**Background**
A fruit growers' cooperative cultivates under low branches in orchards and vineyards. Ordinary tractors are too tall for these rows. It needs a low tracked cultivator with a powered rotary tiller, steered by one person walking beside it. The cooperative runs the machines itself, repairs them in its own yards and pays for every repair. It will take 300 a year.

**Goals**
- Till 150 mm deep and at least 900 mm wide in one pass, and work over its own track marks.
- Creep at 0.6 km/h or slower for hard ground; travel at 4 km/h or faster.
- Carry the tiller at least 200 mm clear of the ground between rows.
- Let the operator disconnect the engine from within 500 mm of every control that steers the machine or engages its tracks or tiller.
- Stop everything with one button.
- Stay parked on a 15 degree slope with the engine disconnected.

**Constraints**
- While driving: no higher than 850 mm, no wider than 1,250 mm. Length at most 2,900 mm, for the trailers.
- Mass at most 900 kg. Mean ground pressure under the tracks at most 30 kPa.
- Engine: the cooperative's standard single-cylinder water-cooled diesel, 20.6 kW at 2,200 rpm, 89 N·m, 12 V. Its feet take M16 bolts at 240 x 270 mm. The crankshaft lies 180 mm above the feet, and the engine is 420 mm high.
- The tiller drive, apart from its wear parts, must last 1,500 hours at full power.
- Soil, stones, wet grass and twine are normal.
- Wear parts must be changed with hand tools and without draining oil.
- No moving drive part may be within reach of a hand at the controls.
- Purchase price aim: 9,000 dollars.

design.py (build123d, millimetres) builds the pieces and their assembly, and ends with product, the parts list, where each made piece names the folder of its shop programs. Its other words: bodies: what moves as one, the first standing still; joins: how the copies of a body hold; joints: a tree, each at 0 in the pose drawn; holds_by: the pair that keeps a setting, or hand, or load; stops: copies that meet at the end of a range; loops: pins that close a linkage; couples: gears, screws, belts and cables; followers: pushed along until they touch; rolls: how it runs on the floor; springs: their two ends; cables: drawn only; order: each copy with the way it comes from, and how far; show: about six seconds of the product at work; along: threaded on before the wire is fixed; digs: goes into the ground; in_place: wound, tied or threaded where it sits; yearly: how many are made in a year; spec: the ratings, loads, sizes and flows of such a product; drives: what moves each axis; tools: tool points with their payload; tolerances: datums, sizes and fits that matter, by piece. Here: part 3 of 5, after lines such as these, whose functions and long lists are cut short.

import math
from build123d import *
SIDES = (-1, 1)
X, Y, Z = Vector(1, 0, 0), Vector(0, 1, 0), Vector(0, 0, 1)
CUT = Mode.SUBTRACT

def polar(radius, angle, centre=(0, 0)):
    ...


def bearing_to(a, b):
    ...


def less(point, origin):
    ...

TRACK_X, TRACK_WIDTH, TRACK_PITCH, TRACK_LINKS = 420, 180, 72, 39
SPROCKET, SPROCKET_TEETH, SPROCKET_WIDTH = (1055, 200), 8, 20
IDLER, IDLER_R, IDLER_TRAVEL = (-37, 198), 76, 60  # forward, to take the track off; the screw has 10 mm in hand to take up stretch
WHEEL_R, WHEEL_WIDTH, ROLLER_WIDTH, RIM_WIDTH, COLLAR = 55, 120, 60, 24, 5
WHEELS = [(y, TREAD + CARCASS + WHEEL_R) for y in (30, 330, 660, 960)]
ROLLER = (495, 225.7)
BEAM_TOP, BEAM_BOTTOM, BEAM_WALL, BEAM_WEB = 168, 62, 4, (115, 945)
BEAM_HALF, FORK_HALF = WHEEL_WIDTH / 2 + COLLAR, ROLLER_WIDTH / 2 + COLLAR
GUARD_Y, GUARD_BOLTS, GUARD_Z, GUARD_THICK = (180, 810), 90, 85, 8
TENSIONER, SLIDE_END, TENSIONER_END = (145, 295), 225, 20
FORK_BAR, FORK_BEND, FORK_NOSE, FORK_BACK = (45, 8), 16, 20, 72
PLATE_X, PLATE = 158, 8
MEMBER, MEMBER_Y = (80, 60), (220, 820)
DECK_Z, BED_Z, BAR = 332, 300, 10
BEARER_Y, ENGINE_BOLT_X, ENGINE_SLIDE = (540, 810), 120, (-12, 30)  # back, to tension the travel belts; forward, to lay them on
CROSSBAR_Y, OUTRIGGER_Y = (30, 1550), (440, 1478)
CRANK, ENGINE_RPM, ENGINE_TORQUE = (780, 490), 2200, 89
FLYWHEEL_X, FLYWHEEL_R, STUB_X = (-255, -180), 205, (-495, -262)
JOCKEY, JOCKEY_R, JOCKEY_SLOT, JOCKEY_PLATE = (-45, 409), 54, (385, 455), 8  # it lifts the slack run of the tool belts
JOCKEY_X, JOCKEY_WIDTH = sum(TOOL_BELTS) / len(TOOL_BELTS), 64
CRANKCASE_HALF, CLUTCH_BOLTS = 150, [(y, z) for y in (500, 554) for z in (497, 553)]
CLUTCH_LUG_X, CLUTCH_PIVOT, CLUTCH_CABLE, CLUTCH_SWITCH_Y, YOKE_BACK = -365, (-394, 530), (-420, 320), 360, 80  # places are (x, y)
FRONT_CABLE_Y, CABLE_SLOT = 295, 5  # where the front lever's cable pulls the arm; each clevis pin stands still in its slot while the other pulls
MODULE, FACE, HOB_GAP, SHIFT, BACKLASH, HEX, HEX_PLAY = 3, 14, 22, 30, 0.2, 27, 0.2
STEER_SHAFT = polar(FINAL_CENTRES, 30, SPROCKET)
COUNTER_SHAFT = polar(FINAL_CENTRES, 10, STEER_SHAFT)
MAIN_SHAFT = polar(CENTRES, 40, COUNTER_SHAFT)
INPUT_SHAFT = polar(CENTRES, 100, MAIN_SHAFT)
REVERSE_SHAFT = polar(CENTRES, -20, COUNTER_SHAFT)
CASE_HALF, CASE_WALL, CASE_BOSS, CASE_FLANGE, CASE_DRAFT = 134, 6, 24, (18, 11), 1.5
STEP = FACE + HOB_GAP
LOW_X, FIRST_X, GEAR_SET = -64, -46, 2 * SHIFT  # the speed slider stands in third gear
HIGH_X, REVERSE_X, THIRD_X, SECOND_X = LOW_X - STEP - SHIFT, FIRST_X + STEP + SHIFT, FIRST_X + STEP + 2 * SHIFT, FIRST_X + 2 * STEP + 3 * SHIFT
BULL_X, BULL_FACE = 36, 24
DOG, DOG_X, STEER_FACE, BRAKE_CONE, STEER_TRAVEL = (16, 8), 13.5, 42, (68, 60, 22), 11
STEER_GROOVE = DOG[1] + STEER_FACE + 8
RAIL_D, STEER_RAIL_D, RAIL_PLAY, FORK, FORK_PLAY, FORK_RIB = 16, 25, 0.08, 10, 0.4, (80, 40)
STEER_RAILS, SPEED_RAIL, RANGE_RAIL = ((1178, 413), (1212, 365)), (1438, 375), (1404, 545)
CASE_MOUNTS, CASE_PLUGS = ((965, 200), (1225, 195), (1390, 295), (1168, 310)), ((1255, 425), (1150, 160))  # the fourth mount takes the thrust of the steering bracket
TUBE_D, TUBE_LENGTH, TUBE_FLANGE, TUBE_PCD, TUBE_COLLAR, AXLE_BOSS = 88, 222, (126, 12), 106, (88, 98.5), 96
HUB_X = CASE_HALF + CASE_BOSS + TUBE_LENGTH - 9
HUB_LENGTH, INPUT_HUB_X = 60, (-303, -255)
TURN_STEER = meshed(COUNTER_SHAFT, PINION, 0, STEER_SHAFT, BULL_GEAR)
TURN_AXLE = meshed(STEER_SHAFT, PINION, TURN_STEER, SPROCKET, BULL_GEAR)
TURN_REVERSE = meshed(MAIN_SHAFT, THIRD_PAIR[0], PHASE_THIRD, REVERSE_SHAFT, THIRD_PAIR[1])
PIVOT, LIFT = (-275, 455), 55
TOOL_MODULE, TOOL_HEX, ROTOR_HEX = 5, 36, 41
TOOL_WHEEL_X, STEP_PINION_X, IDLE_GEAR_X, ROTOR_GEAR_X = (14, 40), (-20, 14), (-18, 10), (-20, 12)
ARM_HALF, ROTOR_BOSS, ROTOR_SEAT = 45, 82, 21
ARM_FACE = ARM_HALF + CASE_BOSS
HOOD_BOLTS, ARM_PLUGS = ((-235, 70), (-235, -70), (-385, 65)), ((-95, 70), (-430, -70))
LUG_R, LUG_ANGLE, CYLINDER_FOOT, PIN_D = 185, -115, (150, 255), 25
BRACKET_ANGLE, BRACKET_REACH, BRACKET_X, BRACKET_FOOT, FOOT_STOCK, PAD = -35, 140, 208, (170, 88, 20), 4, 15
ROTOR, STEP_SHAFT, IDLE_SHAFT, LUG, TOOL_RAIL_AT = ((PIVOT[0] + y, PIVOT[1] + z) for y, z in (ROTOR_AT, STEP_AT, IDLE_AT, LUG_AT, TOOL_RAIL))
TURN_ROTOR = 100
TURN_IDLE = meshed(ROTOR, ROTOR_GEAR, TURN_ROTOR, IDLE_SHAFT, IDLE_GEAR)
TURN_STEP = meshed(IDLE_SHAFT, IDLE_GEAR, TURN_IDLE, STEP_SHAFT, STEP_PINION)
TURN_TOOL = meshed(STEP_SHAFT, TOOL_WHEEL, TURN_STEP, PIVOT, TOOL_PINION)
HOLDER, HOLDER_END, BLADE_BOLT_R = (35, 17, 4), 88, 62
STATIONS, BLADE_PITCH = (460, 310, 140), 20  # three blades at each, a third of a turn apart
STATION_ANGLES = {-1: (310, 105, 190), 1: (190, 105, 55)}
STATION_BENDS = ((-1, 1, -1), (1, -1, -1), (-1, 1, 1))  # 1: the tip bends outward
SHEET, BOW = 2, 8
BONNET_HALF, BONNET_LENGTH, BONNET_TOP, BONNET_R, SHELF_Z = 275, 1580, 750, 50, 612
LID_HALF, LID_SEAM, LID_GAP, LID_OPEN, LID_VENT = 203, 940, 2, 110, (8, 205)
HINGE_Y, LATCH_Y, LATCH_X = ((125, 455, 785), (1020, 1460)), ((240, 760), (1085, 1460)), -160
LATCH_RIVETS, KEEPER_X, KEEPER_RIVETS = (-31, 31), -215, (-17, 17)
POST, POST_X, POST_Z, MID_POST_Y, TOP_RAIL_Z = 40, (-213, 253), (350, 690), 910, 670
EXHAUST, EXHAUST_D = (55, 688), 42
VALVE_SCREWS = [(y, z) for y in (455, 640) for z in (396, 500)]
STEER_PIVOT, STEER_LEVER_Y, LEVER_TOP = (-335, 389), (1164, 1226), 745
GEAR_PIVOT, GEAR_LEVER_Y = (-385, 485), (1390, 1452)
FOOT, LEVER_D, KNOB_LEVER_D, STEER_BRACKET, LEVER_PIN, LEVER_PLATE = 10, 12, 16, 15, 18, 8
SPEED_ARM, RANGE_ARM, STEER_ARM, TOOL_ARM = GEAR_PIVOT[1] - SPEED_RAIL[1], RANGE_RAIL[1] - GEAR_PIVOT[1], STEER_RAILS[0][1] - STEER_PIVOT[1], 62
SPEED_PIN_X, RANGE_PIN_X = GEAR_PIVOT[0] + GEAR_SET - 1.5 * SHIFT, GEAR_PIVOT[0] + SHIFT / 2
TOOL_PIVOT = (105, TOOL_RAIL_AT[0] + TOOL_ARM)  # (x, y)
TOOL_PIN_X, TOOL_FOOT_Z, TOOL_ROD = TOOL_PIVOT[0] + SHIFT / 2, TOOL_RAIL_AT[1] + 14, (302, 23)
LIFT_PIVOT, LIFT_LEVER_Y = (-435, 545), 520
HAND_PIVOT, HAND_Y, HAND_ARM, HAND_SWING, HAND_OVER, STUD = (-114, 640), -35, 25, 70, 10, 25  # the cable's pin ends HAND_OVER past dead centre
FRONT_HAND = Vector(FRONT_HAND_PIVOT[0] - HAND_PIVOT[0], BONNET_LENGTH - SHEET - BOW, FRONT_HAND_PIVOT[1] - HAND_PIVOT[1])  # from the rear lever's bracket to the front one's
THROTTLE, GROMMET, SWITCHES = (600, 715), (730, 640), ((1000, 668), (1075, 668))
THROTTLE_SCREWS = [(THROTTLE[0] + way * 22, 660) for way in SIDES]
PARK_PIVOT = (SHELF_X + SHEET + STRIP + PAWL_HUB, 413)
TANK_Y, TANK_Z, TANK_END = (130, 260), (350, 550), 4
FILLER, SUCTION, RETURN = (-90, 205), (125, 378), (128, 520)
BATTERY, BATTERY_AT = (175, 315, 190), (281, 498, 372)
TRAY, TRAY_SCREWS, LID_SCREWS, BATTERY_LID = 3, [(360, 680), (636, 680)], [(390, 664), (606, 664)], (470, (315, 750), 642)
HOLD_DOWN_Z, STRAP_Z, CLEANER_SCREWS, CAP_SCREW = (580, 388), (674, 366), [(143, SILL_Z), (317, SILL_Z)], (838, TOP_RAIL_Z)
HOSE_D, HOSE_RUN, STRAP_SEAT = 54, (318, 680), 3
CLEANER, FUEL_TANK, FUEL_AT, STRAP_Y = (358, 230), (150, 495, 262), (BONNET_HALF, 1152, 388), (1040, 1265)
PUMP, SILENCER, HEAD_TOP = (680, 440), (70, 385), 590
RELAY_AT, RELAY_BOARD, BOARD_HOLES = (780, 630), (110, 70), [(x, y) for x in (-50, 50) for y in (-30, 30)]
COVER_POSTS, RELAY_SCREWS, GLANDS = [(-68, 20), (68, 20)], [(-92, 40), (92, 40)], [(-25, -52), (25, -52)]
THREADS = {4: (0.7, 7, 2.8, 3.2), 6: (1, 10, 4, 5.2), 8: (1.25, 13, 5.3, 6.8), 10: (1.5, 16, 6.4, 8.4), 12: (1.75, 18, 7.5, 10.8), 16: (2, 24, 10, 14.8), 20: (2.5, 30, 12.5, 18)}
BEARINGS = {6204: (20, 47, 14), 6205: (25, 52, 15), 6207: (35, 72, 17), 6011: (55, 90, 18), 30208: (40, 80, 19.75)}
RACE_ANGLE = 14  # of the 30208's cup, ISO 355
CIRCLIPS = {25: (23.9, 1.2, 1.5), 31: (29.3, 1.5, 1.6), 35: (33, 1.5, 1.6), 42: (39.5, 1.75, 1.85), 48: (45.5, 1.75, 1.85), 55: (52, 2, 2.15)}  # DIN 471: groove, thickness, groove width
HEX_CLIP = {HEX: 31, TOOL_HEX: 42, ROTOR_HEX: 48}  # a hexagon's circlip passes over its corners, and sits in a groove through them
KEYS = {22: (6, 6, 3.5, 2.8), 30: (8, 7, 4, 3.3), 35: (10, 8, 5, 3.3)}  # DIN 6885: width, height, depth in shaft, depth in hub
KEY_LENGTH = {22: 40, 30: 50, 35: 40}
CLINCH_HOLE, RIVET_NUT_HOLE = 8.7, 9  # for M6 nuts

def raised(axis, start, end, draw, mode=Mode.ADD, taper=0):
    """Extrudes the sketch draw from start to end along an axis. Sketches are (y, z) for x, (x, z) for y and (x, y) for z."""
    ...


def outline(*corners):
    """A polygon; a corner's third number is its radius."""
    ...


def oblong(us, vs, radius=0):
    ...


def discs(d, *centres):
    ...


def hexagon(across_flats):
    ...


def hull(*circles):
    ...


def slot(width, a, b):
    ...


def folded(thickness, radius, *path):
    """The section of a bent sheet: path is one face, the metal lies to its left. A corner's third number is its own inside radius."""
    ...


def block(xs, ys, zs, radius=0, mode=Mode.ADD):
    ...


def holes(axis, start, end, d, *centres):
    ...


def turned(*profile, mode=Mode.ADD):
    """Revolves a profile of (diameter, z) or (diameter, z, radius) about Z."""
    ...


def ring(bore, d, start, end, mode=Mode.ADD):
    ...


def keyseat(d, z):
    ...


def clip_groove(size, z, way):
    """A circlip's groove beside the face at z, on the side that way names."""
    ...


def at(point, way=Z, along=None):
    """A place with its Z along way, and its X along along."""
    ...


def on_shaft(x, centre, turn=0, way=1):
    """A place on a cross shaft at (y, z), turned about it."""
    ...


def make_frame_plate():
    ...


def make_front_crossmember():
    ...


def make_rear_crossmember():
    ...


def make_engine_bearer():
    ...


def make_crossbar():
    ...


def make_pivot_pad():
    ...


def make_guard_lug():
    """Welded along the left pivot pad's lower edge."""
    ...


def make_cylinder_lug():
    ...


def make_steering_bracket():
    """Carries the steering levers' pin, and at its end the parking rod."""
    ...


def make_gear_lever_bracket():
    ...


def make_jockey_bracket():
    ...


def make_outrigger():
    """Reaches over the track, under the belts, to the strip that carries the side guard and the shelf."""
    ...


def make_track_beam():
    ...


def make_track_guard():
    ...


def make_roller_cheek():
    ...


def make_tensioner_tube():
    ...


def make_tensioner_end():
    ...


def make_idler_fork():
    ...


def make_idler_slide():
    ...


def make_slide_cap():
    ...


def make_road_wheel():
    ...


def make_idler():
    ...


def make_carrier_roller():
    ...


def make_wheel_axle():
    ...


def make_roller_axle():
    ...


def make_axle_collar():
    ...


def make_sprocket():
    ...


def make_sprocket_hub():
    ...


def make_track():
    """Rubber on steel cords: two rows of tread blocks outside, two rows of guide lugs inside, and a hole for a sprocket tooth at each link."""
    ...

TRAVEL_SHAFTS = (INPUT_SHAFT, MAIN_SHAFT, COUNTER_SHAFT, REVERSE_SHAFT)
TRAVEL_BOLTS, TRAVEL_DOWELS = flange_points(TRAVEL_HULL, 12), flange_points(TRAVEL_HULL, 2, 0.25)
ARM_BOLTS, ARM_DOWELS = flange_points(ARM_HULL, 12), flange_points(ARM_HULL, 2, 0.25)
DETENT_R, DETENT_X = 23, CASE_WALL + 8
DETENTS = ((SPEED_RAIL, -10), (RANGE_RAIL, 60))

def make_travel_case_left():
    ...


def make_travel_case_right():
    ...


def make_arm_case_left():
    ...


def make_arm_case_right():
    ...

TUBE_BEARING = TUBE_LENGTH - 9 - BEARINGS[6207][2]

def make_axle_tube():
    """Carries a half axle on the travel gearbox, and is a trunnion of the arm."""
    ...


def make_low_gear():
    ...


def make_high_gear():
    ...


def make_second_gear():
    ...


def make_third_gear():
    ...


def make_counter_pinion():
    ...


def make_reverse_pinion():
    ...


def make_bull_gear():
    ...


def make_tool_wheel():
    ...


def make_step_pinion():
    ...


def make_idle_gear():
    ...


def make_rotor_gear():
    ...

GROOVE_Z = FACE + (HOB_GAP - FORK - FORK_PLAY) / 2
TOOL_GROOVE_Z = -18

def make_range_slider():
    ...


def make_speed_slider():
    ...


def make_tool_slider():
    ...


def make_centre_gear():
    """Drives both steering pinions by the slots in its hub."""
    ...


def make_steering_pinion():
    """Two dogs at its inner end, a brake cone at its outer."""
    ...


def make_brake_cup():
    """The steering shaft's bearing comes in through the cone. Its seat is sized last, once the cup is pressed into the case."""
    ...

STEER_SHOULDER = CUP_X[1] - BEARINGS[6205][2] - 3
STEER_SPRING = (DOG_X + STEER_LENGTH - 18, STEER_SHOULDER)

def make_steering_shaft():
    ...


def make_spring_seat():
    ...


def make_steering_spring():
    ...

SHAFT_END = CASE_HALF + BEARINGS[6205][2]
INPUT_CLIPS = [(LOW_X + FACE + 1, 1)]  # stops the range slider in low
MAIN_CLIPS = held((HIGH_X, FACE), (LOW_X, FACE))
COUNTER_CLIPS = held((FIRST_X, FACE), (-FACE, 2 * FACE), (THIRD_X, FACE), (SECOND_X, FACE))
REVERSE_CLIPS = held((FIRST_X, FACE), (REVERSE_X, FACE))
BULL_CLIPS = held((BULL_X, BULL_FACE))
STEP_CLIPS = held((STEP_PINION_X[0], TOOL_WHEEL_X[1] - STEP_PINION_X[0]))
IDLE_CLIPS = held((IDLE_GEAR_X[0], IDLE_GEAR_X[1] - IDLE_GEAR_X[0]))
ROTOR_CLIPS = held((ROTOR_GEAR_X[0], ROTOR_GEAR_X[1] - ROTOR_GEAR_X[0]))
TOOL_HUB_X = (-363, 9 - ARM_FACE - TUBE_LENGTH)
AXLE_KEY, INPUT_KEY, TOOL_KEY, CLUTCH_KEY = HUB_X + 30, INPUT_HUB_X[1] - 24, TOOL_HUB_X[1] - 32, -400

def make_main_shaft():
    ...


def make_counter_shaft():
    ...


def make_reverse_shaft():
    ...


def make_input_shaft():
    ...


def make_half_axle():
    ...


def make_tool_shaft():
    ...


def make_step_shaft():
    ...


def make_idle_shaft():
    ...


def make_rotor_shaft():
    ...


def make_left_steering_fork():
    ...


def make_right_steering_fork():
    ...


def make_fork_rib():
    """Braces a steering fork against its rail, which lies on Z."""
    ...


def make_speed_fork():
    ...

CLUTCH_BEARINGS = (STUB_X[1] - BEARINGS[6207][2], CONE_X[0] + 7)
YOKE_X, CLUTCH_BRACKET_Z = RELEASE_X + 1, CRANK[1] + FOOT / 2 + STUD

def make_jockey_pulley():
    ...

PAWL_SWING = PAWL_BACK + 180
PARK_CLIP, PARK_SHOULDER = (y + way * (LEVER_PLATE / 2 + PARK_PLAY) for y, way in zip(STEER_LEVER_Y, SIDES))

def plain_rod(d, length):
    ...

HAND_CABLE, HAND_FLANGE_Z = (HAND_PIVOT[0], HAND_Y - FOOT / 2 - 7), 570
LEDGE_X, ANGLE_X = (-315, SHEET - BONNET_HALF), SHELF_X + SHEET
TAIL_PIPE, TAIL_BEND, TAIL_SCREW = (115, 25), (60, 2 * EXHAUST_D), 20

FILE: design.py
# ---------------------------------------------------------------- battery, fuel tank and relay box

TRAY_X = BATTERY_AT[0] + BATTERY[0] + 9


def make_battery_tray():
    floor, y = BATTERY_AT[2] - TRAY, BATTERY_AT[1]
    with BuildPart() as part:
        raised("y", y - BATTERY[1] / 2 + 1, y + BATTERY[1] / 2 - 1, folded(TRAY, TRAY, (BONNET_HALF, POST_Z[1]), (BONNET_HALF, floor), (TRAY_X, floor), (TRAY_X, floor + 34)))
        rear, front = (y + way * (BATTERY[1] / 2 + 2 * TRAY) for way in SIDES)
        raised("x", BONNET_HALF + 20, TRAY_X - 20, folded(TRAY, TRAY, (rear, floor + 30), (rear, floor), (front, floor), (front, floor + 30)))
        holes("x", BONNET_HALF, BONNET_HALF + TRAY, 6.6, *TRAY_SCREWS, *LID_SCREWS)
        holes("x", BONNET_HALF, BONNET_HALF + TRAY, CLINCH_HOLE, (y, HOLD_DOWN_Z[0]))
        holes("x", TRAY_X - TRAY, TRAY_X, CLINCH_HOLE, (y, HOLD_DOWN_Z[1]))
    return part.part


def make_battery_strap():
    top, back, side = BATTERY_AT[2] + BATTERY[2], BONNET_HALF + TRAY, BATTERY_AT[0] + BATTERY[0] + SHEET
    with BuildPart() as part:
        raised("y", -12.5, 12.5, folded(SHEET, SHEET, (back, HOLD_DOWN_Z[0] + 14), (back, top), (side, top), (side, top - 120), (TRAY_X, top - 140), (TRAY_X, HOLD_DOWN_Z[1] - 14)))
        for x, z in zip((back, TRAY_X), HOLD_DOWN_Z):  # slots: it is pressed down on the battery, then tightened
            raised("x", x, x + SHEET, slot(6.6, (0, z - 3), (0, z + 3)), CUT)
    return part.part


def make_battery_lid():
    (outer, ys, top), back = BATTERY_LID, BONNET_HALF + TRAY
    with BuildPart() as part:
        raised("y", *ys, folded(SHEET, SHEET, (back, top + 31), (back, top - SHEET), (outer - SHEET, top - SHEET), (outer - SHEET, top - 42)))
        holes("x", back, back + SHEET, 6.6, *LID_SCREWS)
    return part.part


def make_fuel_strap():
    x, bottom, depth, height = FUEL_AT[0], FUEL_AT[2] + STRAP_SEAT, FUEL_TANK[0] - STRAP_SEAT, FUEL_TANK[2] - 2 * STRAP_SEAT
    with BuildPart() as part:
        raised("y", -12.5, 12.5, folded(SHEET, SHEET, (x, STRAP_Z[0] + 11), (x, bottom + height), (x + depth, bottom + height, 25 - STRAP_SEAT), (x + depth, bottom, 25 - STRAP_SEAT), (x, bottom), (x, STRAP_Z[1] - 11)))
        holes("x", x, x + SHEET, 6.6, *((0, z) for z in STRAP_Z))
    return part.part


BOARD_Z, COVER_Z = 10, 40


def make_relay_base():
    with BuildPart() as part:
        block((-104, 104), (-74, 54), (0, SHEET), 5)
        holes("z", 0, SHEET, 6.6, *RELAY_SCREWS)
        holes("z", 0, SHEET, 16.5, *GLANDS)
        holes("z", 0, SHEET, 4.2, *BOARD_HOLES)
        holes("z", 0, SHEET, 7.1, *COVER_POSTS)
    return part.part


def make_relay_cover():
    (left, right), (low, high), top = (-80, 80), (-72, 50), COVER_Z + 1
    with BuildPart() as part:
        raised("y", low + 3, high - 3, folded(1, 1, (right, SHEET), (right, top), (left, top), (left, SHEET)))
        raised("x", left + 3, right - 3, folded(1, 1, (high, SHEET), (high, top), (low, top), (low, SHEET)))
        holes("z", COVER_Z, top, 4.5, *COVER_POSTS)
    return part.part


def make_relay_board():
    with BuildPart() as part:
        block((-RELAY_BOARD[0] / 2, RELAY_BOARD[0] / 2), (-RELAY_BOARD[1] / 2, RELAY_BOARD[1] / 2), (0, 1.6))
        holes("z", 0, 1.6, 3.2, *BOARD_HOLES)
    return part.part


# ---------------------------------------------------------------- standard parts


def hex_bolt(size, length):
    _, flats, head, _ = THREADS[size]
    with BuildPart() as part:
        raised("z", 0, head, hexagon(flats))
        ring(0, size, -length, 0)
    return part.part


def cap_screw(size, length):
    with BuildPart() as part:
        turned((0, -length), (size, -length), (size, 0), (THREADS[size][1], 0), (THREADS[size][1], size), (0, size))
        raised("z", size / 2, size, hexagon(size - 2), CUT)
    return part.part


def pan_screw(size, length, head, height):
    with BuildPart() as part:
        turned((0, -length), (size, -length), (size, 0), (head, 0), (head, 0.45 * height), (0.6 * head, height), (0, height))
    return part.part


def nut(size, height=None, insert=0):
    with BuildPart() as part:
        raised("z", 0, height or THREADS[size][3], hexagon(THREADS[size][1]))
        if insert:
            ring(0, 0.85 * THREADS[size][1], 0, THREADS[size][3] + insert)
        holes("z", 0, 30, size)
    return part.part


def plain_ring(bore, d, start, end):
    with BuildPart() as part:
        ring(bore, d, start, end)
    return part.part


def bearing_rings(name):
    bore, d, width = BEARINGS[name]
    race = bore + 0.32 * (d - bore)
    return plain_ring(bore, race, 0, width), plain_ring(race + 0.6, d, 0, width)


def grooved_rings(name):
    """The balls hold the outer ring by its groove; they are one ring, which goes with the inner"""
    (bore, d, width), parts = BEARINGS[name], []
    for plain, play, mode in zip(bearing_rings(name), (0, 0.1), (Mode.ADD, CUT)):
        with BuildPart() as part:
            add(plain)
            with Locations((0, 0, width / 2)):
                Torus((bore + d) / 4, 0.15 * (d - bore) + play, mode=mode)
        parts.append(part.part)
    return parts


def tapered_rings(name):
    """The rollers hold the cup against its shoulder; they are one with the cone"""
    bore, d, width = BEARINGS[name]
    small = (bore + d) / 2
    large = small + 2 * width * math.tan(math.radians(RACE_ANGLE))
    with BuildPart() as cone:
        turned((bore, 0), (large, 0), (small, width), (bore, width))
    with BuildPart() as cup:
        turned((large + 0.1, 0), (d, 0), (d, width), (small + 0.1, width))
    return cone.part, cup.part


def circlip(size):
    groove, thickness, _ = CIRCLIPS[size]
    with BuildPart() as part:
        ring(groove, size + 6, 0, thickness)
        block((0, size), (-2, 2), (0, thickness), mode=CUT)
    return part.part


def make_e_clip():
    with BuildPart() as part:
        ring(9, 18.5, 0, 1.1)
        block((0, 10), (-3.8, 3.8), (0, 1.1), mode=CUT)
    return part.part


def key(d):
    width, height, depth, _ = KEYS[d]
    with BuildPart() as part:
        raised("x", d / 2 - depth, d / 2 - depth + height, slot(width, (0, (width - KEY_LENGTH[d]) / 2), (0, (KEY_LENGTH[d] - width) / 2)))
    return part.part


def make_rivet():
    with BuildPart() as part:
        turned((0, -6.4), (3, -6.4), (7, -4), (4, -4), (4, 0), (7, 0), (3, 2.4), (0, 2.4))
    return part.part


def make_clinch_nut():
    with BuildPart() as part:
        turned((6, -0.9), (8.7, -0.9), (8.7, 0), (11, 0), (11, 4), (6, 4))
    return part.part


def make_rivet_nut():
    """Flush at z = 0; its small head and the bulge that is set behind the wall are left out"""
    with BuildPart() as part:
        turned((7, 0), (RIVET_NUT_HOLE, 0), (RIVET_NUT_HOLE, -15), (6, -15), (6, -5), (7, -5))
    return part.part


def make_oil_plug():
    with BuildPart() as part:
        ring(0, 16, -10, 0)
        raised("z", -5, 0, hexagon(8), CUT)
    return part.part


def make_grease_nipple():
    with BuildPart() as part:
        turned((0, -5.5), (8, -5.5), (8, 0), (6, 0), (4.5, 5.5), (6.5, 7.5), (4.5, 9.5), (0, 9.5))
        raised("z", 0, 3, hexagon(9))
    return part.part


def make_grommet():
    with BuildPart() as part:
        turned((11, 1.5), (19, 1.5), (19, 0), (16, 0), (16, -SHEET), (19, -SHEET), (19, -SHEET - 1.5), (11, -SHEET - 1.5))
    return part.part


def make_gland():
    with BuildPart() as part:
        turned((0, -8), (16, -8), (16, 0), (19, 0), (19, 5.5), (21.2, 5.5), (21.2, 19), (15.2, 25), (0, 25))
        holes("z", -8, 25, 10)
    return part.part


def make_plunger():
    """Ball spring plunger; z = 0 is the rail's skin."""
    with BuildPart() as part:
        turned((6.2, 0.5), (10, 0.5), (10, 19), (0, 19), (0, 8), (6.2, 8))
    return part.part


def make_plunger_ball():
    with BuildPart() as part:
        with Locations((0, 0, 1.6)):
            Sphere(3)
    return part.part


def grip(rod, d, length):
    bore = rod - 0.4
    with BuildPart() as part:
        turned((bore, 5 - length), (d - 6, 5 - length), (d, -10), (d, 5, 6), (0, 5), (0, 0), (bore, 0))
    return part.part


def make_knob():
    with BuildPart() as part:
        with Locations((0, 0, 18)):
            Sphere(20)
        split(bisect_by=Plane.XY)
        ring(0, 10, -15, 0)
    return part.part


# ---------------------------------------------------------------- bought units

ENGINE_FOOT_Z, STARTER, INLET = BED_Z + BAR, (965, 635), (190, 535)
ENGINE_BOLTS = [(side * ENGINE_BOLT_X, y) for y in BEARER_Y for side in SIDES]
SILENCER_BOLTS = [(SILENCER[0] - 15 + way * 45, SILENCER[1] + 45) for way in SIDES]
PUMP_BOLTS = [(PUMP[0] + way * 53, PUMP[1]) for way in SIDES]


def make_engine():
    """Horizontal single-cylinder diesel: crankcase, barrel, head, rocker cover, condenser, starter."""
    with BuildPart() as part:
        for y in BEARER_Y:
            block((-148, 148), (y - 30, y + 30), (ENGINE_FOOT_Z, ENGINE_FOOT_Z + 20), 8)
        raised("x", -92, 92, oblong((495, 900), (ENGINE_FOOT_Z + 10, 400), 15))
        raised("x", -CRANKCASE_HALF, CRANKCASE_HALF, hull((*CRANK, 125), (560, 520, 85), (560, 450, 70)))
        raised("y", 330, 500, oblong((-80, 120), (400, HEAD_TOP), 20))
        raised("y", 282, 330, oblong((-55, 95), (425, 565), 35))
        block((-50, 125), (510, 820), (590, 700), 15)
        for y in range(530, 801, 30):
            block((-40, 115), (y - 4, y + 4), (700, 706))
        raised("z", 700, 728, discs(56, (40, 620)))
        raised("x", -175, 30, discs(90, STARTER))
        raised("x", -140, -60, hull((*STARTER, 40), (870, 560, 40)))
        raised("x", -60, 60, discs(44, (STARTER[0] + 45, STARTER[1] + 35)))
        raised("x", 60, 75, discs(10, (STARTER[0] + 45, STARTER[1] + 35)))
        raised("x", 150, 205, discs(46, (560, 540)))  # injection pump and fuel solenoid
        raised("x", 120, INLET[0] + 25, oblong((365, 415), (INLET[1] - 25, INLET[1] + 25), 10))
        raised("y", 330, 365, discs(HOSE_D - 6, INLET))
        holes("x", -CRANKCASE_HALF, CRANKCASE_HALF, 70, CRANK)
        holes("x", -CRANKCASE_HALF, 20 - CRANKCASE_HALF, 10, *CLUTCH_BOLTS)
        holes("z", ENGINE_FOOT_Z, ENGINE_FOOT_Z + 20, 17.5, *ENGINE_BOLTS)
        holes("z", HEAD_TOP - 25, HEAD_TOP, 10, *SILENCER_BOLTS)
        holes("x", 125, 150, 10, *PUMP_BOLTS)
    return part.part


def make_crankshaft():
    """With its flywheel; the stub shaft for the clutch, which is bolted to the flywheel, is drawn as one with it"""
    (outer, inner), (end, shoulder) = FLYWHEEL_X, STUB_X
    with BuildPart() as part:
        turned((0, end), (34.92, end), (34.92, CLUTCH_BEARINGS[1]), (35, CLUTCH_BEARINGS[1]), (35, shoulder), (45, shoulder), (45, outer), (110, outer), (120, outer + 25), (2 * FLYWHEEL_R - 110, outer + 25), (2 * FLYWHEEL_R - 100, outer),
               (2 * FLYWHEEL_R, outer), (2 * FLYWHEEL_R, inner - 20), (2 * FLYWHEEL_R - 10, inner), (90, inner), (90, -150.2), (69.9, -150.2), (69.9, 150.2), (90, 150.2), (90, 156), (0, 156))
        clip_groove(35, CLUTCH_BEARINGS[1], -1)
        keyseat(35, CLUTCH_KEY)
        holes("z", end, end + 26, 10)
    return part.part


TAIL_Y = 100


def make_silencer():
    x, y = SILENCER
    with BuildPart() as part:
        raised("y", TAIL_Y + 15, y + 15, discs(100, (x, EXHAUST[1])))
        fillet(part.edges().filter_by(GeomType.CIRCLE), 12)
        raised("y", TAIL_Y - 45, TAIL_Y + 20, discs(EXHAUST_D - 4.4, EXHAUST))
        raised("z", HEAD_TOP, EXHAUST[1], discs(48, (x - 15, y - 20)))
        block((x - 75, x + 45), (y - 50, y + 60), (HEAD_TOP, HEAD_TOP + 10), 12)
        holes("z", HEAD_TOP, HEAD_TOP + 10, 11, *SILENCER_BOLTS)
        holes("y", TAIL_Y - 45, TAIL_Y + 60, 28, EXHAUST)
        with Locations(TAIL_SCREW_PLACE):
            Cylinder(3, 16, mode=CUT)
    return part.part


TAIL_TURN = -20
TAIL_PLACE = at((EXHAUST[0], TAIL_Y, EXHAUST[1]), -Y, Vector(math.cos(math.radians(TAIL_TURN)), 0, math.sin(math.radians(TAIL_TURN))))
TAIL_SCREW_PLACE = TAIL_PLACE * at((0, EXHAUST_D / 2, TAIL_SCREW), Y)


def make_pump():
    y, z = PUMP
    with BuildPart() as part:
        raised("x", 150, 162, hull((y - 53, z, 13), (y + 10, z, 36), (y + 53, z, 13), (y + 10, z, 36)))
        raised("x", 162, 226, oblong((y - 34, y + 34), (z - 42, z + 42), 16))
        holes("x", 150, 162, 11, *PUMP_BOLTS)
    return part.part


def make_valve():
    """One spool, with relief."""
    x, z = LIFT_PIVOT
    with BuildPart() as part:
        raised("x", ANGLE_X, ANGLE_X + 12, oblong((VALVE_SCREWS[0][0] - 15, VALVE_SCREWS[-1][0] + 15), (381, 515), 10))
        block((ANGLE_X + 12, ANGLE_X + 70), (LIFT_LEVER_Y - 45, LIFT_LEVER_Y + 75), (395, z - 25), 8)
        block((ANGLE_X + 12, x + 15), (LIFT_LEVER_Y - 22, LIFT_LEVER_Y + 22), (z - 27, z + 12), 4)
        block((x - 22, x + 20), (LIFT_LEVER_Y - 10.2, LIFT_LEVER_Y + 10.2), (z - 15, z + 15), mode=CUT)
        holes("y", LIFT_LEVER_Y - 22, LIFT_LEVER_Y + 22, 8.1, LIFT_PIVOT)
        holes("x", ANGLE_X, ANGLE_X + 12, 8, *VALVE_SCREWS)
    return part.part


def make_valve_rocker():
    with BuildPart() as part:
        block((-9, 9), (-10, 10), (-9, 25))
        raised("y", -22, 22, discs(8))
        holes("z", 6, 25, 10)
    return part.part


CYLINDER_LENGTH = math.dist(LUG, CYLINDER_FOOT)
CYLINDER_STROKE = CYLINDER_LENGTH - math.dist(polar(LUG_R, LUG_ANGLE + LIFT, PIVOT), CYLINDER_FOOT)
CYLINDER_PORTS = (55, 232)


def make_cylinder_barrel():
    """50 mm bore; Z runs from the foot pin to the rod."""
    with BuildPart() as part:
        raised("x", -15.7, 15.7, hull((0, 0, 23), (0, 25, 21)))
        turned((0, 40), (60, 40), (60, 245), (66, 245), (66, 270), (28.1, 270), (28.1, 250), (50, 250), (50, 48), (0, 48))
        raised("y", 27, 42, discs(24, *((0, z) for z in CYLINDER_PORTS)))
        holes("x", -20, 20, PIN_D + 0.05)
    return part.part


def make_cylinder_rod():
    """Z runs on from the rod; the origin is the clevis pin."""
    piston = 250 - CYLINDER_LENGTH
    with BuildPart() as part:
        turned((0, piston - 30), (49.9, piston - 30), (49.9, piston - 1), (28, piston - 1), (28, -55), (0, -55))
        raised("x", -28, 28, outline((-23, -58), (23, -58), (23, 23, 22), (-23, 23, 22)))
        block((-CASE_FLANGE[1] - 0.5, CASE_FLANGE[1] + 0.5), (-30, 30), (-46, 30), mode=CUT)
        holes("x", -30, 30, PIN_D + 0.05)
    return part.part


def screw_in(*profile):
    """A fitting with an M20 tail."""
    with BuildPart() as part:
        turned((0, -14), (20, -14), (20, 0), *profile, (0, profile[-1][1]))
    return part.part


def make_return_filter():
    """Its tail points along -Z, and its can hangs along -Y."""
    with BuildPart() as part:
        add(screw_in((30, 0), (30, 10)))
        block((-32, 32), (-20, 18), (10, 78), 6)
        raised("y", -125, -20, discs(76, (0, 46)))
        holes("z", -14, 30, 14)
    return part.part


def make_suction_nipple():
    with BuildPart() as part:
        add(screw_in((27, 0), (27, 10), (19, 10), (19, 35)))
        holes("z", -14, 35, 15)
    return part.part


BATTERY_POSTS, POLE, CLAMP_SEAT, CLAMP_LUG = [(30, way * (BATTERY[1] / 2 - 35)) for way in SIDES], 18, 2, 36


def make_battery():
    depth, length, height = BATTERY
    with BuildPart() as part:
        block((3, depth - 3), (3 - length / 2, length / 2 - 3), (0, height), 6)
        block((0, depth), (-length / 2, length / 2), (0, 12), 6)
        block((0, depth), (-length / 2, length / 2), (height - 28, height), 8)
        raised("z", height, height + POLE, discs(POLE, *BATTERY_POSTS))
    return part.part


def make_battery_clamp():
    """Slit, with a pinch bolt across the slit and a crimp barrel for the cable; the origin is on the post, at half its height."""
    half = POLE / 2 - CLAMP_SEAT
    with BuildPart() as part:
        raised("z", -half, half, discs(POLE + 10))
        block((-8, 8), (-26, 0), (-half, half), 2)
        raised("y", 0, CLAMP_LUG, discs(13))
        holes("z", -half, half, POLE, (0, 0))
        block((-1, 1), (-26, 0), (-half, half), mode=CUT)
        raised("x", -14, 12, discs(6, (-19, 0)))
        for start, end in ((-13, -8), (8, 12)):
            raised("x", start, end, Pos(-19, 0) * hexagon(THREADS[6][1]))
    return part.part


def make_air_cleaner():
    """Oil-bath type; the origin is on its axis, at the floor."""
    wall = BONNET_HALF - CLEANER[0]
    with BuildPart() as part:
        turned((0, 373), (140, 373, 25), (144, 465), (156, 465, 3), (156, 481, 3), (150, 481), (150, 577, 18), (HOSE_D - 6, 577), (HOSE_D - 6, 608), (40, 608), (40, 560), (0, 560))
        raised("x", wall, wall + 4, outline((-100, 355, 8), (100, 355, 8), (100, 385, 8), (35, 470, 8), (-35, 470, 8), (-100, 385, 8)))
        block((wall, -60), (-25, 25), (410, 460))
        raised("x", wall - 22, -60, discs(HOSE_D - 6, (0, INLET[1])))
        for way in SIDES:
            raised("x", -6, 6, outline((way * 68, 425), (way * 88, 450, 8), (way * 88, 490, 8), (way * 72, 505)))
        holes("x", wall, wall + 4, 6.6, *((y - CLEANER[1], z) for y, z in CLEANER_SCREWS))
    return part.part


HOSE_END = 745


def hose(radius, *points):
    with BuildPart() as part:
        with BuildLine() as path:
            FilletPolyline(*points, radius=radius)
        with BuildSketch(Plane(points[0], z_dir=Vector(points[1]) - Vector(points[0]))):
            Circle(HOSE_D / 2)
            Circle(HOSE_D / 2 - 3, mode=CUT)
        sweep(path=path.line)
    return part.part


def make_intake_hose():
    x, z = HOSE_RUN
    return hose(70, (*CLEANER, 582), (*CLEANER, z), (x, CLEANER[1] + 120, z), (x, HOSE_END, z))


def make_inlet_elbow():
    """From the air cleaner to the engine."""
    x, z = INLET
    return hose(55, (BONNET_HALF + 2, CLEANER[1], z), (x, CLEANER[1], z), (x, 356, z))


def make_intake_cap():
    """Z runs forward from the hose's end; X is the machine's x."""
    wall, screw = BONNET_HALF - HOSE_RUN[0], (HOSE_RUN[1] - CAP_SCREW[1], CAP_SCREW[0] - HOSE_END)
    with BuildPart() as part:
        turned((40, -28), (HOSE_D - 6, -28), (HOSE_D - 6, 14), (82, 14), (82, 30), (62, 70, 8), (0, 70), (0, 50), (40, 50))
        raised("x", wall, wall + 3, oblong((screw[0] - 14, screw[0] + 6 + 8), (16, screw[1] + 12), 4))
        block((wall, -30), (-2, 20), (16, 30))
        holes("x", wall, wall + 3, 6.6, screw)
    return part.part


def make_fuel_tank():
    depth, length, height = FUEL_TANK
    with BuildPart() as part:
        block((0, depth), (-length / 2, length / 2), (0, height))
        fillet(part.edges(), 25)
        for y in STRAP_Y:
            band = oblong((-30, depth + 1), (-1, height + 1)) - oblong((-30, depth - STRAP_SEAT), (STRAP_SEAT, height - STRAP_SEAT), 25 - STRAP_SEAT)
            raised("y", y - FUEL_AT[1] - 13, y - FUEL_AT[1] + 13, band, CUT)
        for z in (70, 110, 150, 190):
            raised("x", depth - 4, depth, slot(14, (50 - length / 2, z), (length / 2 - 50, z)), CUT)
        raised("z", height, height + 22, discs(44, (55, -55)))
        raised("z", height + 22, height + 38, discs(72, (55, -55)))
        fillet(part.edges().group_by(Axis.Z)[-1], 8)
    return part.part


HINGE = (LID_HALF + LID_GAP / 2, BONNET_TOP + 5)


def make_hinge_fixed():
    """Weld-on butt hinge with a stop; its pin lies along Y."""
    with BuildPart() as part:
        block((5, 20), (-35, 35), (-5, -3))
        for way in SIDES:
            raised("y", way * 12.2, way * 35, discs(8))
            block((1, 6), (way * 12.2, way * 35), (-5, -2))
        raised("y", -35, 35, discs(4))
    return part.part


def make_hinge_leaf():
    with BuildPart() as part:
        block((-20, -5.5), (-35, 35), (-5, -3))
        block((-6, -1), (-12, 12), (-5, -2))
        raised("y", -12, 12, discs(8))
        raised("y", -12, 12, outline((0, 0), polar(9, LID_OPEN), polar(3, LID_OPEN - 90, polar(9, LID_OPEN)), polar(3, LID_OPEN - 90)))
        holes("y", -12, 12, 4.1)
    return part.part


def make_latch():
    reach = KEEPER_X - LATCH_X
    with BuildPart() as part:
        block((-38, 38), (-12, 12), (0, 2), 5)
        raised("y", -7, 7, outline((-22, 2), (20, 2), (24, 9, 2), (8, 14, 6), (-22, 12, 5)))
        block((reach - 7.5, 0), (-11, 11), (5, 8), 4)
        block((reach - 4.5, -22), (-8, 8), (5, 8), mode=CUT)
        holes("z", 0, 2, 4.2, *((u, 0) for u in LATCH_RIVETS))
    return part.part


def make_keeper():
    with BuildPart() as part:
        block((-8, 8), (-23, 23), (0, 2), 4)
        block((-4, 3), (-6, 6), (2, 11), 2)
        holes("z", 0, 2, 4.2, *((0, v) for v in KEEPER_RIVETS))
    return part.part


def make_throttle():
    """Z points out from the bonnet's side, X forward and Y down."""
    drop = THROTTLE[1] - THROTTLE_SCREWS[0][1]
    with BuildPart() as part:
        block((-32, 32), (15, drop + 11), (0, 3), 6)
        ring(0, 50, 3, 22)
        ring(0, 10, 22, 30.2)
        ring(0, 20, 30.2, 34)
        raised("z", 6, 22, slot(18, (10, 5), (98, 66)))
        block((-20, 20), (10, 30), (0, 6))
        holes("z", 0, 3, 6.6, *((y - THROTTLE[0], drop) for y, _ in THROTTLE_SCREWS))
    return part.part


def make_throttle_lever():
    with BuildPart() as part:
        ring(0, 46, 22.1, 30)
        raised("z", 24, 30, hull((0, 0, 9), (-62, -32, 6)))
        raised("z", 24, 44, discs(20, (-62, -32)))
        holes("z", 22, 30, 10.1)
    return part.part


def panel_switch(*head):
    with BuildPart() as part:
        turned((0, -42), (18, -42), (18, -18), (20, -18), (20, 0), *head, (0, head[-1][1]))
    return part.part


def make_key_switch():
    with BuildPart() as part:
        add(panel_switch((32, 0), (32, 4), (24, 9)))
        block((-11, 11), (-1.5, 1.5), (9, 32))
    return part.part


def make_stop_button():
    return panel_switch((30, 0), (30, 8), (18, 8), (18, 16), (42, 16), (42, 28, 8))


def make_cable_adjuster():
    """Takes the thrust of the clutch cable's sheath."""
    with BuildPart() as part:
        ring(0, 10, -14, 16)
        raised("z", 0, 5, hexagon(14))
        holes("z", -14, 16, 5.5)
    return part.part


def make_clutch_switch():
    with BuildPart() as part:
        ring(0, 12, -30, 20)
        raised("z", 0, 4, hexagon(17))
    return part.part


# ---------------------------------------------------------------- places; where there are two sides, the left comes first

STEER_Y, GEAR_Y = sum(STEER_LEVER_Y) / 2, sum(GEAR_LEVER_Y) / 2
FRAME_X, BEAM_X = PLATE_X + PLATE, BEAM_HALF + BEAM_WALL
PAD_WAY = Vector(0, *polar(1, BRACKET_ANGLE))
PADS = [at((side * BRACKET_X, *polar(BRACKET_REACH, BRACKET_ANGLE, PIVOT)), PAD_WAY, (X * side).cross(PAD_WAY)) for side in SIDES]
TENSIONERS = [at((side * TRACK_X, 0, IDLER[1]), Y) for side in SIDES]
SCREW_LENGTH = 110

# Each wheel: x, centre, width, and what its axle's two bolts pass through
ROAD_HUBS = [(side * TRACK_X, wheel, WHEEL_WIDTH, (BEAM_WALL + 3,) * 2) for side in SIDES for wheel in WHEELS]
NARROW_HUBS = [*((side * TRACK_X, centre, ROLLER_WIDTH, (wall, wall)) for centre, wall in ((IDLER, FORK_BAR[1]), (ROLLER, 6)) for side in SIDES), (JOCKEY_X, JOCKEY, ROLLER_WIDTH, (3, JOCKEY_PLATE + 3))]
HUBS = ROAD_HUBS + NARROW_HUBS
WHEEL_BEARINGS = [on_shaft(x + way * width / 2, centre, 0, -way) for x, centre, width, _ in HUBS for way in SIDES]

# Each shaft: centre, turn
INPUT, MAIN, COUNTER, REVERSE, STEER, AXLE = (INPUT_SHAFT, 0), (MAIN_SHAFT, 0), (COUNTER_SHAFT, 0), (REVERSE_SHAFT, TURN_REVERSE), (STEER_SHAFT, TURN_STEER), (SPROCKET, TURN_AXLE)
TOOL, STEP_UP, IDLE, TILLER = (PIVOT, TURN_TOOL), (STEP_SHAFT, TURN_STEP), (IDLE_SHAFT, TURN_IDLE), (ROTOR, TURN_ROTOR)
TUBES = [on_shaft(side * x, centre, 75, side) for x, centre in ((CASE_HALF + CASE_BOSS, SPROCKET), (ARM_FACE, PIVOT)) for side in SIDES]
SMALL_BEARINGS = [on_shaft(side * (CASE_HALF + (centre == STEER_SHAFT)), centre, 0, side) for centre in (*TRAVEL_SHAFTS, STEER_SHAFT) for side in SIDES]

LARGE_BEARINGS = [*(tube * Pos(0, 0, -CASE_BOSS) for tube in TUBES), *(tube * Pos(0, 0, TUBE_BEARING) for tube in TUBES[:3]),
                  *(on_shaft(side * ARM_HALF, centre, 0, side) for centre in (STEP_SHAFT, IDLE_SHAFT) for side in SIDES), *(on_shaft(x, CRANK) for x in CLUTCH_BEARINGS)]
SHAFT_ENDS = [*(on_shaft(side * (HUB_X + HUB_LENGTH), *AXLE, side) for side in SIDES), on_shaft(INPUT_HUB_X[0], *INPUT, -1), on_shaft(TOOL_HUB_X[0], *TOOL, -1), on_shaft(STUB_X[0], CRANK, 0, -1)]
FORK_Z = GROOVE_Z + FORK_PLAY / 2
STEER_FORK_X, RANGE_X, SPEED_X = DOG_X + STEER_GROOVE + FORK_PLAY / 2, LOW_X - STEP, FIRST_X + GEAR_SET
TOOL_FORK_X = TOOL_WHEEL_X[0] + TOOL_GROOVE_Z + FORK_PLAY / 2
DETENT_WAYS = [*((-CASE_HALF - DETENT_X, rail, angle) for rail, angle in DETENTS), (ARM_HALF + DETENT_X, TOOL_RAIL_AT, 65)]
PLUNGERS = [at((x, *polar(RAIL_D / 2, angle, rail)), (0, *polar(1, angle))) for x, rail, angle in DETENT_WAYS]
RAIL_PINS = [*(at((x, y - way * RAIL_D / 2, z), Y * way) for x, (y, z), way in ((STEER_PIVOT[0], STEER_RAILS[0], -1), (STEER_PIVOT[0], STEER_RAILS[1], 1), (SPEED_PIN_X, SPEED_RAIL, 1), (RANGE_PIN_X, RANGE_RAIL, -1))),
             at((TOOL_PIN_X, TOOL_RAIL_AT[0], TOOL_RAIL_AT[1] - RAIL_D / 2))]

# Each blade: x, angle, and the way its tip bends
BLADE_SET = [(side * (x + (1 - k) * BLADE_PITCH), angle + 120 * k, side * bend)
             for side in SIDES for x, angle, bends in zip(STATIONS, STATION_ANGLES[side], STATION_BENDS) for k, bend in enumerate(bends)]
BLADES = len(BLADE_SET) // 2
BLADE_BOLTS = [(x, polar(BLADE_BOLT_R, angle, ROTOR), math.copysign(1, x)) for x, angle, _ in BLADE_SET]  # their heads look outward
CYLINDER_WAY, ROTOR_WAY = Vector(0, *less(LUG, CYLINDER_FOOT)), Vector(0, *polar(1, TURN_ROTOR))

SPEED_LEAN, RANGE_LEAN, TOOL_LEAN = (math.degrees(math.atan(offset / arm)) for offset, arm in ((SPEED_PIN_X - GEAR_PIVOT[0], SPEED_ARM), (RANGE_PIN_X - GEAR_PIVOT[0], RANGE_ARM), (SHIFT / 2, TOOL_ARM)))
STEER_FEET = [at((STEER_PIVOT[0], y, STEER_PIVOT[1]), -Y) for y in STEER_LEVER_Y]
PAWLS = [at((PARK_PIVOT[0], y, PARK_PIVOT[1]), -Y) * Rot(0, 0, -PAWL_SWING) for y in STEER_LEVER_Y]
PARK_ROD = at((PARK_PIVOT[0], 0, PARK_PIVOT[1]), Y, Z)
SPEED_FOOT = at((GEAR_PIVOT[0], GEAR_LEVER_Y[1], GEAR_PIVOT[1]), -Y) * Rot(0, 0, SPEED_LEAN)
RANGE_FOOT = at((GEAR_PIVOT[0], GEAR_LEVER_Y[0], GEAR_PIVOT[1]), -Y) * Rot(0, 0, -RANGE_LEAN)
TOOL_FOOT = Pos(*TOOL_PIVOT, TOOL_FOOT_Z + FOOT / 2) * Rot(0, 0, TOOL_LEAN)
HAND_BRACKETS = [Pos(0, 0, 0), Pos(FRONT_HAND)]
HAND_FEET = [bracket * at((HAND_PIVOT[0], HAND_Y, HAND_PIVOT[1]), -Y) for bracket in HAND_BRACKETS]
CABLE_ADJUSTERS = [place for y, bracket in zip((CLUTCH_CABLE[1], FRONT_CABLE_Y), HAND_BRACKETS) for place in (at((CLUTCH_LUG_X, y, CRANK[1]), X), bracket * at((*HAND_CABLE, HAND_FLANGE_Z), -Z))]
TOOL_LEVER = TOOL_FOOT * Pos(-16, 0, 0) * Rot(0, TOOL_ROD[1] - 90, 0)
ROCKER = Pos(LIFT_PIVOT[0], LIFT_LEVER_Y, LIFT_PIVOT[1])
STUDS = [Pos(*TOOL_PIVOT, TOOL_FOOT_Z - STUD), at((*CLUTCH_PIVOT, CLUTCH_BRACKET_Z), -Z)]
STEER_FORKS = [on_shaft(side * STEER_FORK_X, STEER_SHAFT, bearing_to(STEER_SHAFT, rail), side) for side, rail in zip(SIDES, STEER_RAILS)]
LEVER_CLIPS = [*(at((x, y + way * (FOOT / 2 + 0.2), z), Y * way) for (x, z), ys in ((STEER_PIVOT, STEER_LEVER_Y), (GEAR_PIVOT, GEAR_LEVER_Y)) for y, way in zip(ys, SIDES)),
               *(stud * Pos(0, 0, STUD + FOOT + 0.2) for stud in STUDS), PARK_ROD * at((0, 0, PARK_CLIP), -Z)]
PIVOT_BRACKETS = [on_shaft(side * BRACKET_X, PIVOT, BRACKET_ANGLE, side) for side in SIDES]

POSTS = [(x, y) for y in CROSSBAR_Y for x in POST_X]
HINGES, LATCHES = [y for ys in HINGE_Y for y in ys], [y for ys in LATCH_Y for y in ys]
SOCKETS = [at((*FILLER, TANK_Z[1])), at((SUCTION[0], TANK_Y[1], SUCTION[1]), Y), at((RETURN[0], TANK_Y[0], RETURN[1]), -Y)]
RELAY_BOX = at((POST_X[1] - POST / 2, *RELAY_AT), -X, -Y)
THROTTLE_PLACE = at((-BONNET_HALF, *THROTTLE), -X)


def placed(piece, *places):
    return [place * piece for place in places]


def facing(way, level, points):
    """Places that look along an axis, at a level on it; points are (y, z) for x, (x, z) for y and (x, y) for z."""
    return [at((level, u, v) if way.X else (u, level, v) if way.Y else (u, v, level), way) for u, v in points]


def both_sides(x, *centres):
    return [place for side in SIDES for place in facing(X * side, side * x, centres)]


def from_pivot(points):
    return [(PIVOT[0] + y, PIVOT[1] + z) for y, z in points]


def from_sprocket(points):
    return [(SPROCKET[0] + y, SPROCKET[1] + z) for y, z in points]


def clips(shaft, grooves, side=1):
    return [on_shaft(side * face, *shaft, side * way) for face, way in grooves]


if __name__ == "__main__":
    wheel_inner, wheel_outer = bearing_rings(6204)
    small_inner, small_outer = bearing_rings(6205)
    large_inner, large_outer = grooved_rings(6207)
    rotor_inner, rotor_outer = tapered_rings(30208)
    release_inner, release_outer = bearing_rings(6011)
    assembly = Compound(children=[
        *placed(make_frame_plate(), Pos(-FRAME_X, 0, 0), Pos(PLATE_X, 0, 0)),  # Frame plate
        on_shaft(0, (MEMBER_Y[0], IDLER[1])) * make_rear_crossmember(),  # Rear crossmember-1
        on_shaft(0, (MEMBER_Y[1], IDLER[1])) * make_front_crossmember(),  # Front crossmember-1
        *placed(make_engine_bearer(), *(Pos(0, y, BED_Z) for y in BEARER_Y)),  # Engine bearer
        *placed(make_crossbar(), *(Pos(0, y, DECK_Z) for y in CROSSBAR_Y)),  # Crossbar
        *placed(make_pivot_pad(), *PADS),  # Pivot pad
        Pos(0, 0, 0) * make_guard_lug(),  # Guard lug-1
        *placed(make_cylinder_lug(), Pos(-28, 0, 0), Pos(16, 0, 0)),  # Cylinder lug
        Pos(0, STEER_Y, 0) * make_steering_bracket(),  # Steering bracket-1
        Pos(0, GEAR_Y, 0) * make_gear_lever_bracket(),  # Gear lever bracket-1
        Pos(0, 0, 0) * make_jockey_bracket(),  # Jockey bracket-1
        *placed(make_outrigger(), *(Pos(0, y, 0) for y in OUTRIGGER_Y)),  # Outrigger
        *placed(make_track_beam(), *(Pos(side * TRACK_X, 0, 0) for side in SIDES)),  # Track beam
        *placed(make_roller_cheek(), *(Pos(side * TRACK_X + way * (FORK_HALF + 3), *ROLLER) for side in SIDES for way in SIDES)),  # Roller cheek
        *placed(make_tensioner_tube(), *TENSIONERS),  # Tensioner tube
        *placed(make_tensioner_end(), *(place * Pos(0, 0, TENSIONER[1]) for place in TENSIONERS)),  # Tensioner end
        *placed(make_track_guard(), *(Pos(side * (TRACK_X + BEAM_HALF - GUARD_THICK / 2), y, GUARD_Z) for side in SIDES for y in GUARD_Y)),  # Track guard
        *placed(hex_bolt(8, 12), *both_sides(TRACK_X + BEAM_X, *((y + way * GUARD_BOLTS / 2, GUARD_Z) for y in GUARD_Y for way in SIDES))),  # Track guard bolt

        *placed(make_road_wheel(), *(on_shaft(x, centre) for x, centre, *_ in ROAD_HUBS)),  # Road wheel
        *placed(make_idler(), *(on_shaft(side * TRACK_X, IDLER) for side in SIDES)),  # Idler
        *placed(make_carrier_roller(), *(on_shaft(side * TRACK_X, ROLLER) for side in SIDES)),  # Carrier roller
        on_shaft(JOCKEY_X, JOCKEY) * make_jockey_pulley(),  # Jockey pulley-1
        *placed(make_wheel_axle(), *(on_shaft(x, centre) for x, centre, *_ in ROAD_HUBS)),  # Wheel axle
        *placed(make_roller_axle(), *(on_shaft(x, centre) for x, centre, *_ in NARROW_HUBS)),  # Roller axle
        *placed(wheel_inner, *WHEEL_BEARINGS),  # Wheel bearing inner
        *placed(wheel_outer, *WHEEL_BEARINGS),  # Wheel bearing outer
        *placed(make_axle_collar(), *(on_shaft(x + way * width / 2, centre, 0, way) for x, centre, width, _ in HUBS for way in SIDES)),  # Axle collar
        *placed(hex_bolt(12, 25), *(on_shaft(x + way * (width / 2 + COLLAR + wall), centre, 0, way) for x, centre, width, walls in HUBS for way, wall in zip(SIDES, walls))),  # Axle bolt
        *placed(plain_ring(13, 37, -3, 0), *(on_shaft(x + way * (width / 2 + COLLAR + wall), centre, 0, way) for x, centre, width, walls in (*ROAD_HUBS, HUBS[-1]) for way, wall in zip(SIDES, walls))),  # Axle washer
        *placed(make_idler_fork(), *(Pos(side * TRACK_X, *IDLER) for side in SIDES)),  # Idler fork
        *placed(make_idler_slide(), *TENSIONERS),  # Idler slide
        *placed(make_slide_cap(), *(place * Pos(0, 0, SLIDE_END - 8) for place in TENSIONERS)),  # Slide cap
        *placed(hex_bolt(20, SCREW_LENGTH), *(place * Pos(0, 0, SLIDE_END + SCREW_LENGTH) for place in TENSIONERS)),  # Tensioner screw
        *placed(nut(20, 10), *(place * Pos(0, 0, TENSIONER[1] + TENSIONER_END) for place in TENSIONERS)),  # Tensioner nut
        *placed(make_sprocket(), *(on_shaft(side * TRACK_X, *AXLE, side) for side in SIDES)),  # Sprocket
        *placed(make_sprocket_hub(), *(on_shaft(side * HUB_X, *AXLE, side) for side in SIDES)),  # Sprocket hub
        *placed(make_track(), *(Pos(side * TRACK_X, 0, 0) for side in SIDES)),  # Track

        on_shaft(0, SPROCKET) * make_travel_case_left(),  # Travel case left-1
        on_shaft(0, SPROCKET) * make_travel_case_right(),  # Travel case right-1
        on_shaft(0, PIVOT) * make_arm_case_left(),  # Arm case left-1
        on_shaft(0, PIVOT) * make_arm_case_right(),  # Arm case right-1
        *placed(cap_screw(8, 20), *facing(-X, -CASE_FLANGE[1], from_sprocket(TRAVEL_BOLTS) + from_pivot(ARM_BOLTS))),  # Case screw
        *placed(plain_rod(8, 20), *facing(X, -10, from_sprocket(TRAVEL_DOWELS) + from_pivot(ARM_DOWELS))),  # Case dowel
        *placed(make_oil_plug(), *facing(X, CASE_HALF + CASE_BOSS - 1, CASE_PLUGS), *facing(X, ARM_FACE - 1, from_pivot(ARM_PLUGS))),  # Oil plug
        *placed(hex_bolt(12, 30), *both_sides(FRAME_X, *CASE_MOUNTS)),  # Gearbox bolt
        *placed(make_axle_tube(), *TUBES),  # Axle tube
        *placed(cap_screw(10, 30), *(tube * Pos(*polar(TUBE_PCD / 2, 90 * k), TUBE_FLANGE[1]) for tube in TUBES for k in range(4))),  # Tube screw
        *placed(plain_ring(45, 72, 0, 8), *(tube * Pos(0, 0, TUBE_LENGTH - 8) for tube in TUBES[:3])),  # Hub seal
        TUBES[3] * plain_ring(0, 72, TUBE_LENGTH - 8, TUBE_LENGTH),  # End cap-1
        on_shaft(-SHAFT_END - 1, INPUT_SHAFT, 0, -1) * plain_ring(25, 42, 0, 7),  # Input seal-1
        *placed(plain_ring(40, 68, 0, 10), *both_sides(ROTOR_BOSS - 11, ROTOR)),  # Rotor seal
        *placed(small_inner, *SMALL_BEARINGS),  # Gearbox bearing inner
        *placed(small_outer, *SMALL_BEARINGS),  # Gearbox bearing outer
        *placed(large_inner, *LARGE_BEARINGS),  # Shaft bearing inner
        *placed(large_outer, *LARGE_BEARINGS),  # Shaft bearing outer
        *placed(rotor_inner, *both_sides(ARM_HALF, ROTOR)),  # Rotor bearing inner
        *placed(rotor_outer, *both_sides(ARM_HALF, ROTOR)),  # Rotor bearing outer
        *placed(plain_ring(63, 79.8, BEARINGS[30208][2], ROTOR_SEAT), *both_sides(ARM_HALF, ROTOR)),  # Rotor shim
        on_shaft(0, *INPUT) * make_input_shaft(),  # Input shaft-1
        on_shaft(0, *MAIN) * make_main_shaft(),  # Main shaft-1
        on_shaft(0, *COUNTER) * make_counter_shaft(),  # Counter shaft-1
        on_shaft(0, *REVERSE) * make_reverse_shaft(),  # Reverse shaft-1
        on_shaft(0, *STEER) * make_steering_shaft(),  # Steering shaft-1
        *placed(make_half_axle(), *(on_shaft(0, *AXLE, side) for side in SIDES)),  # Half axle
        on_shaft(RANGE_X, *INPUT) * make_range_slider(),  # Range slider-1
        on_shaft(SPEED_X, *MAIN) * make_speed_slider(),  # Speed slider-1
        on_shaft(HIGH_X, *MAIN) * make_high_gear(),  # High gear-1
        *placed(make_low_gear(), on_shaft(LOW_X, *MAIN), on_shaft(FIRST_X, *COUNTER)),  # Low gear
        on_shaft(-FACE, *COUNTER) * make_counter_pinion(),  # Counter pinion-1
        *placed(make_third_gear(), on_shaft(THIRD_X, *COUNTER), on_shaft(REVERSE_X, *REVERSE)),  # Third gear
        on_shaft(SECOND_X, *COUNTER) * make_second_gear(),  # Second gear-1
        on_shaft(FIRST_X, *REVERSE) * make_reverse_pinion(),  # Reverse pinion-1
        on_shaft(0, *STEER) * make_centre_gear(),  # Centre gear-1
        *placed(make_steering_pinion(), *(on_shaft(side * DOG_X, *STEER, side) for side in SIDES)),  # Steering pinion
        *placed(make_steering_spring(), *both_sides(STEER_SPRING[0], STEER_SHAFT)),  # Steering spring
        *placed(make_spring_seat(), *both_sides(STEER_SHOULDER, STEER_SHAFT)),  # Spring seat
        *placed(make_brake_cup(), *both_sides(0, STEER_SHAFT)),  # Brake cup
        *placed(make_bull_gear(), *(on_shaft(side * BULL_X, *AXLE, side) for side in SIDES)),  # Bull gear
        on_shaft(0, *TOOL) * make_tool_shaft(),  # Tool shaft-1
        on_shaft(0, *STEP_UP) * make_step_shaft(),  # Step shaft-1
        on_shaft(0, *IDLE) * make_idle_shaft(),  # Idle shaft-1
        on_shaft(0, *TILLER) * make_rotor_shaft(),  # Rotor shaft-1
        on_shaft(TOOL_WHEEL_X[0], *TOOL) * make_tool_slider(),  # Tool slider-1
        on_shaft(TOOL_WHEEL_X[0], *STEP_UP) * make_tool_wheel(),  # Tool wheel-1
        on_shaft(STEP_PINION_X[0], *STEP_UP) * make_step_pinion(),  # Step pinion-1
        on_shaft(IDLE_GEAR_X[0], *IDLE) * make_idle_gear(),  # Idle gear-1
        on_shaft(ROTOR_GEAR_X[0], *TILLER) * make_rotor_gear(),  # Rotor gear-1
        *placed(circlip(HEX_CLIP[HEX]), *clips(MAIN, MAIN_CLIPS), *clips(COUNTER, COUNTER_CLIPS), *clips(REVERSE, REVERSE_CLIPS), *clips(INPUT, INPUT_CLIPS)),  # Gear circlip
        *placed(circlip(HEX_CLIP[TOOL_HEX]), *clips(AXLE, BULL_CLIPS, -1), *clips(AXLE, BULL_CLIPS), *clips(STEP_UP, STEP_CLIPS), *clips(IDLE, IDLE_CLIPS)),  # Wheel circlip
        *placed(circlip(HEX_CLIP[ROTOR_HEX]), *clips(TILLER, ROTOR_CLIPS)),  # Rotor circlip

        STEER_FORKS[0] * make_left_steering_fork(),  # Left steering fork-1
        STEER_FORKS[1] * make_right_steering_fork(),  # Right steering fork-1
        *placed(make_fork_rib(), *(fork * Pos(math.dist(STEER_SHAFT, rail), 0, 0) for fork, rail in zip(STEER_FORKS, STEER_RAILS))),  # Fork rib
        on_shaft(SPEED_X + FORK_Z, MAIN_SHAFT, bearing_to(MAIN_SHAFT, SPEED_RAIL)) * make_speed_fork(),  # Speed fork-1
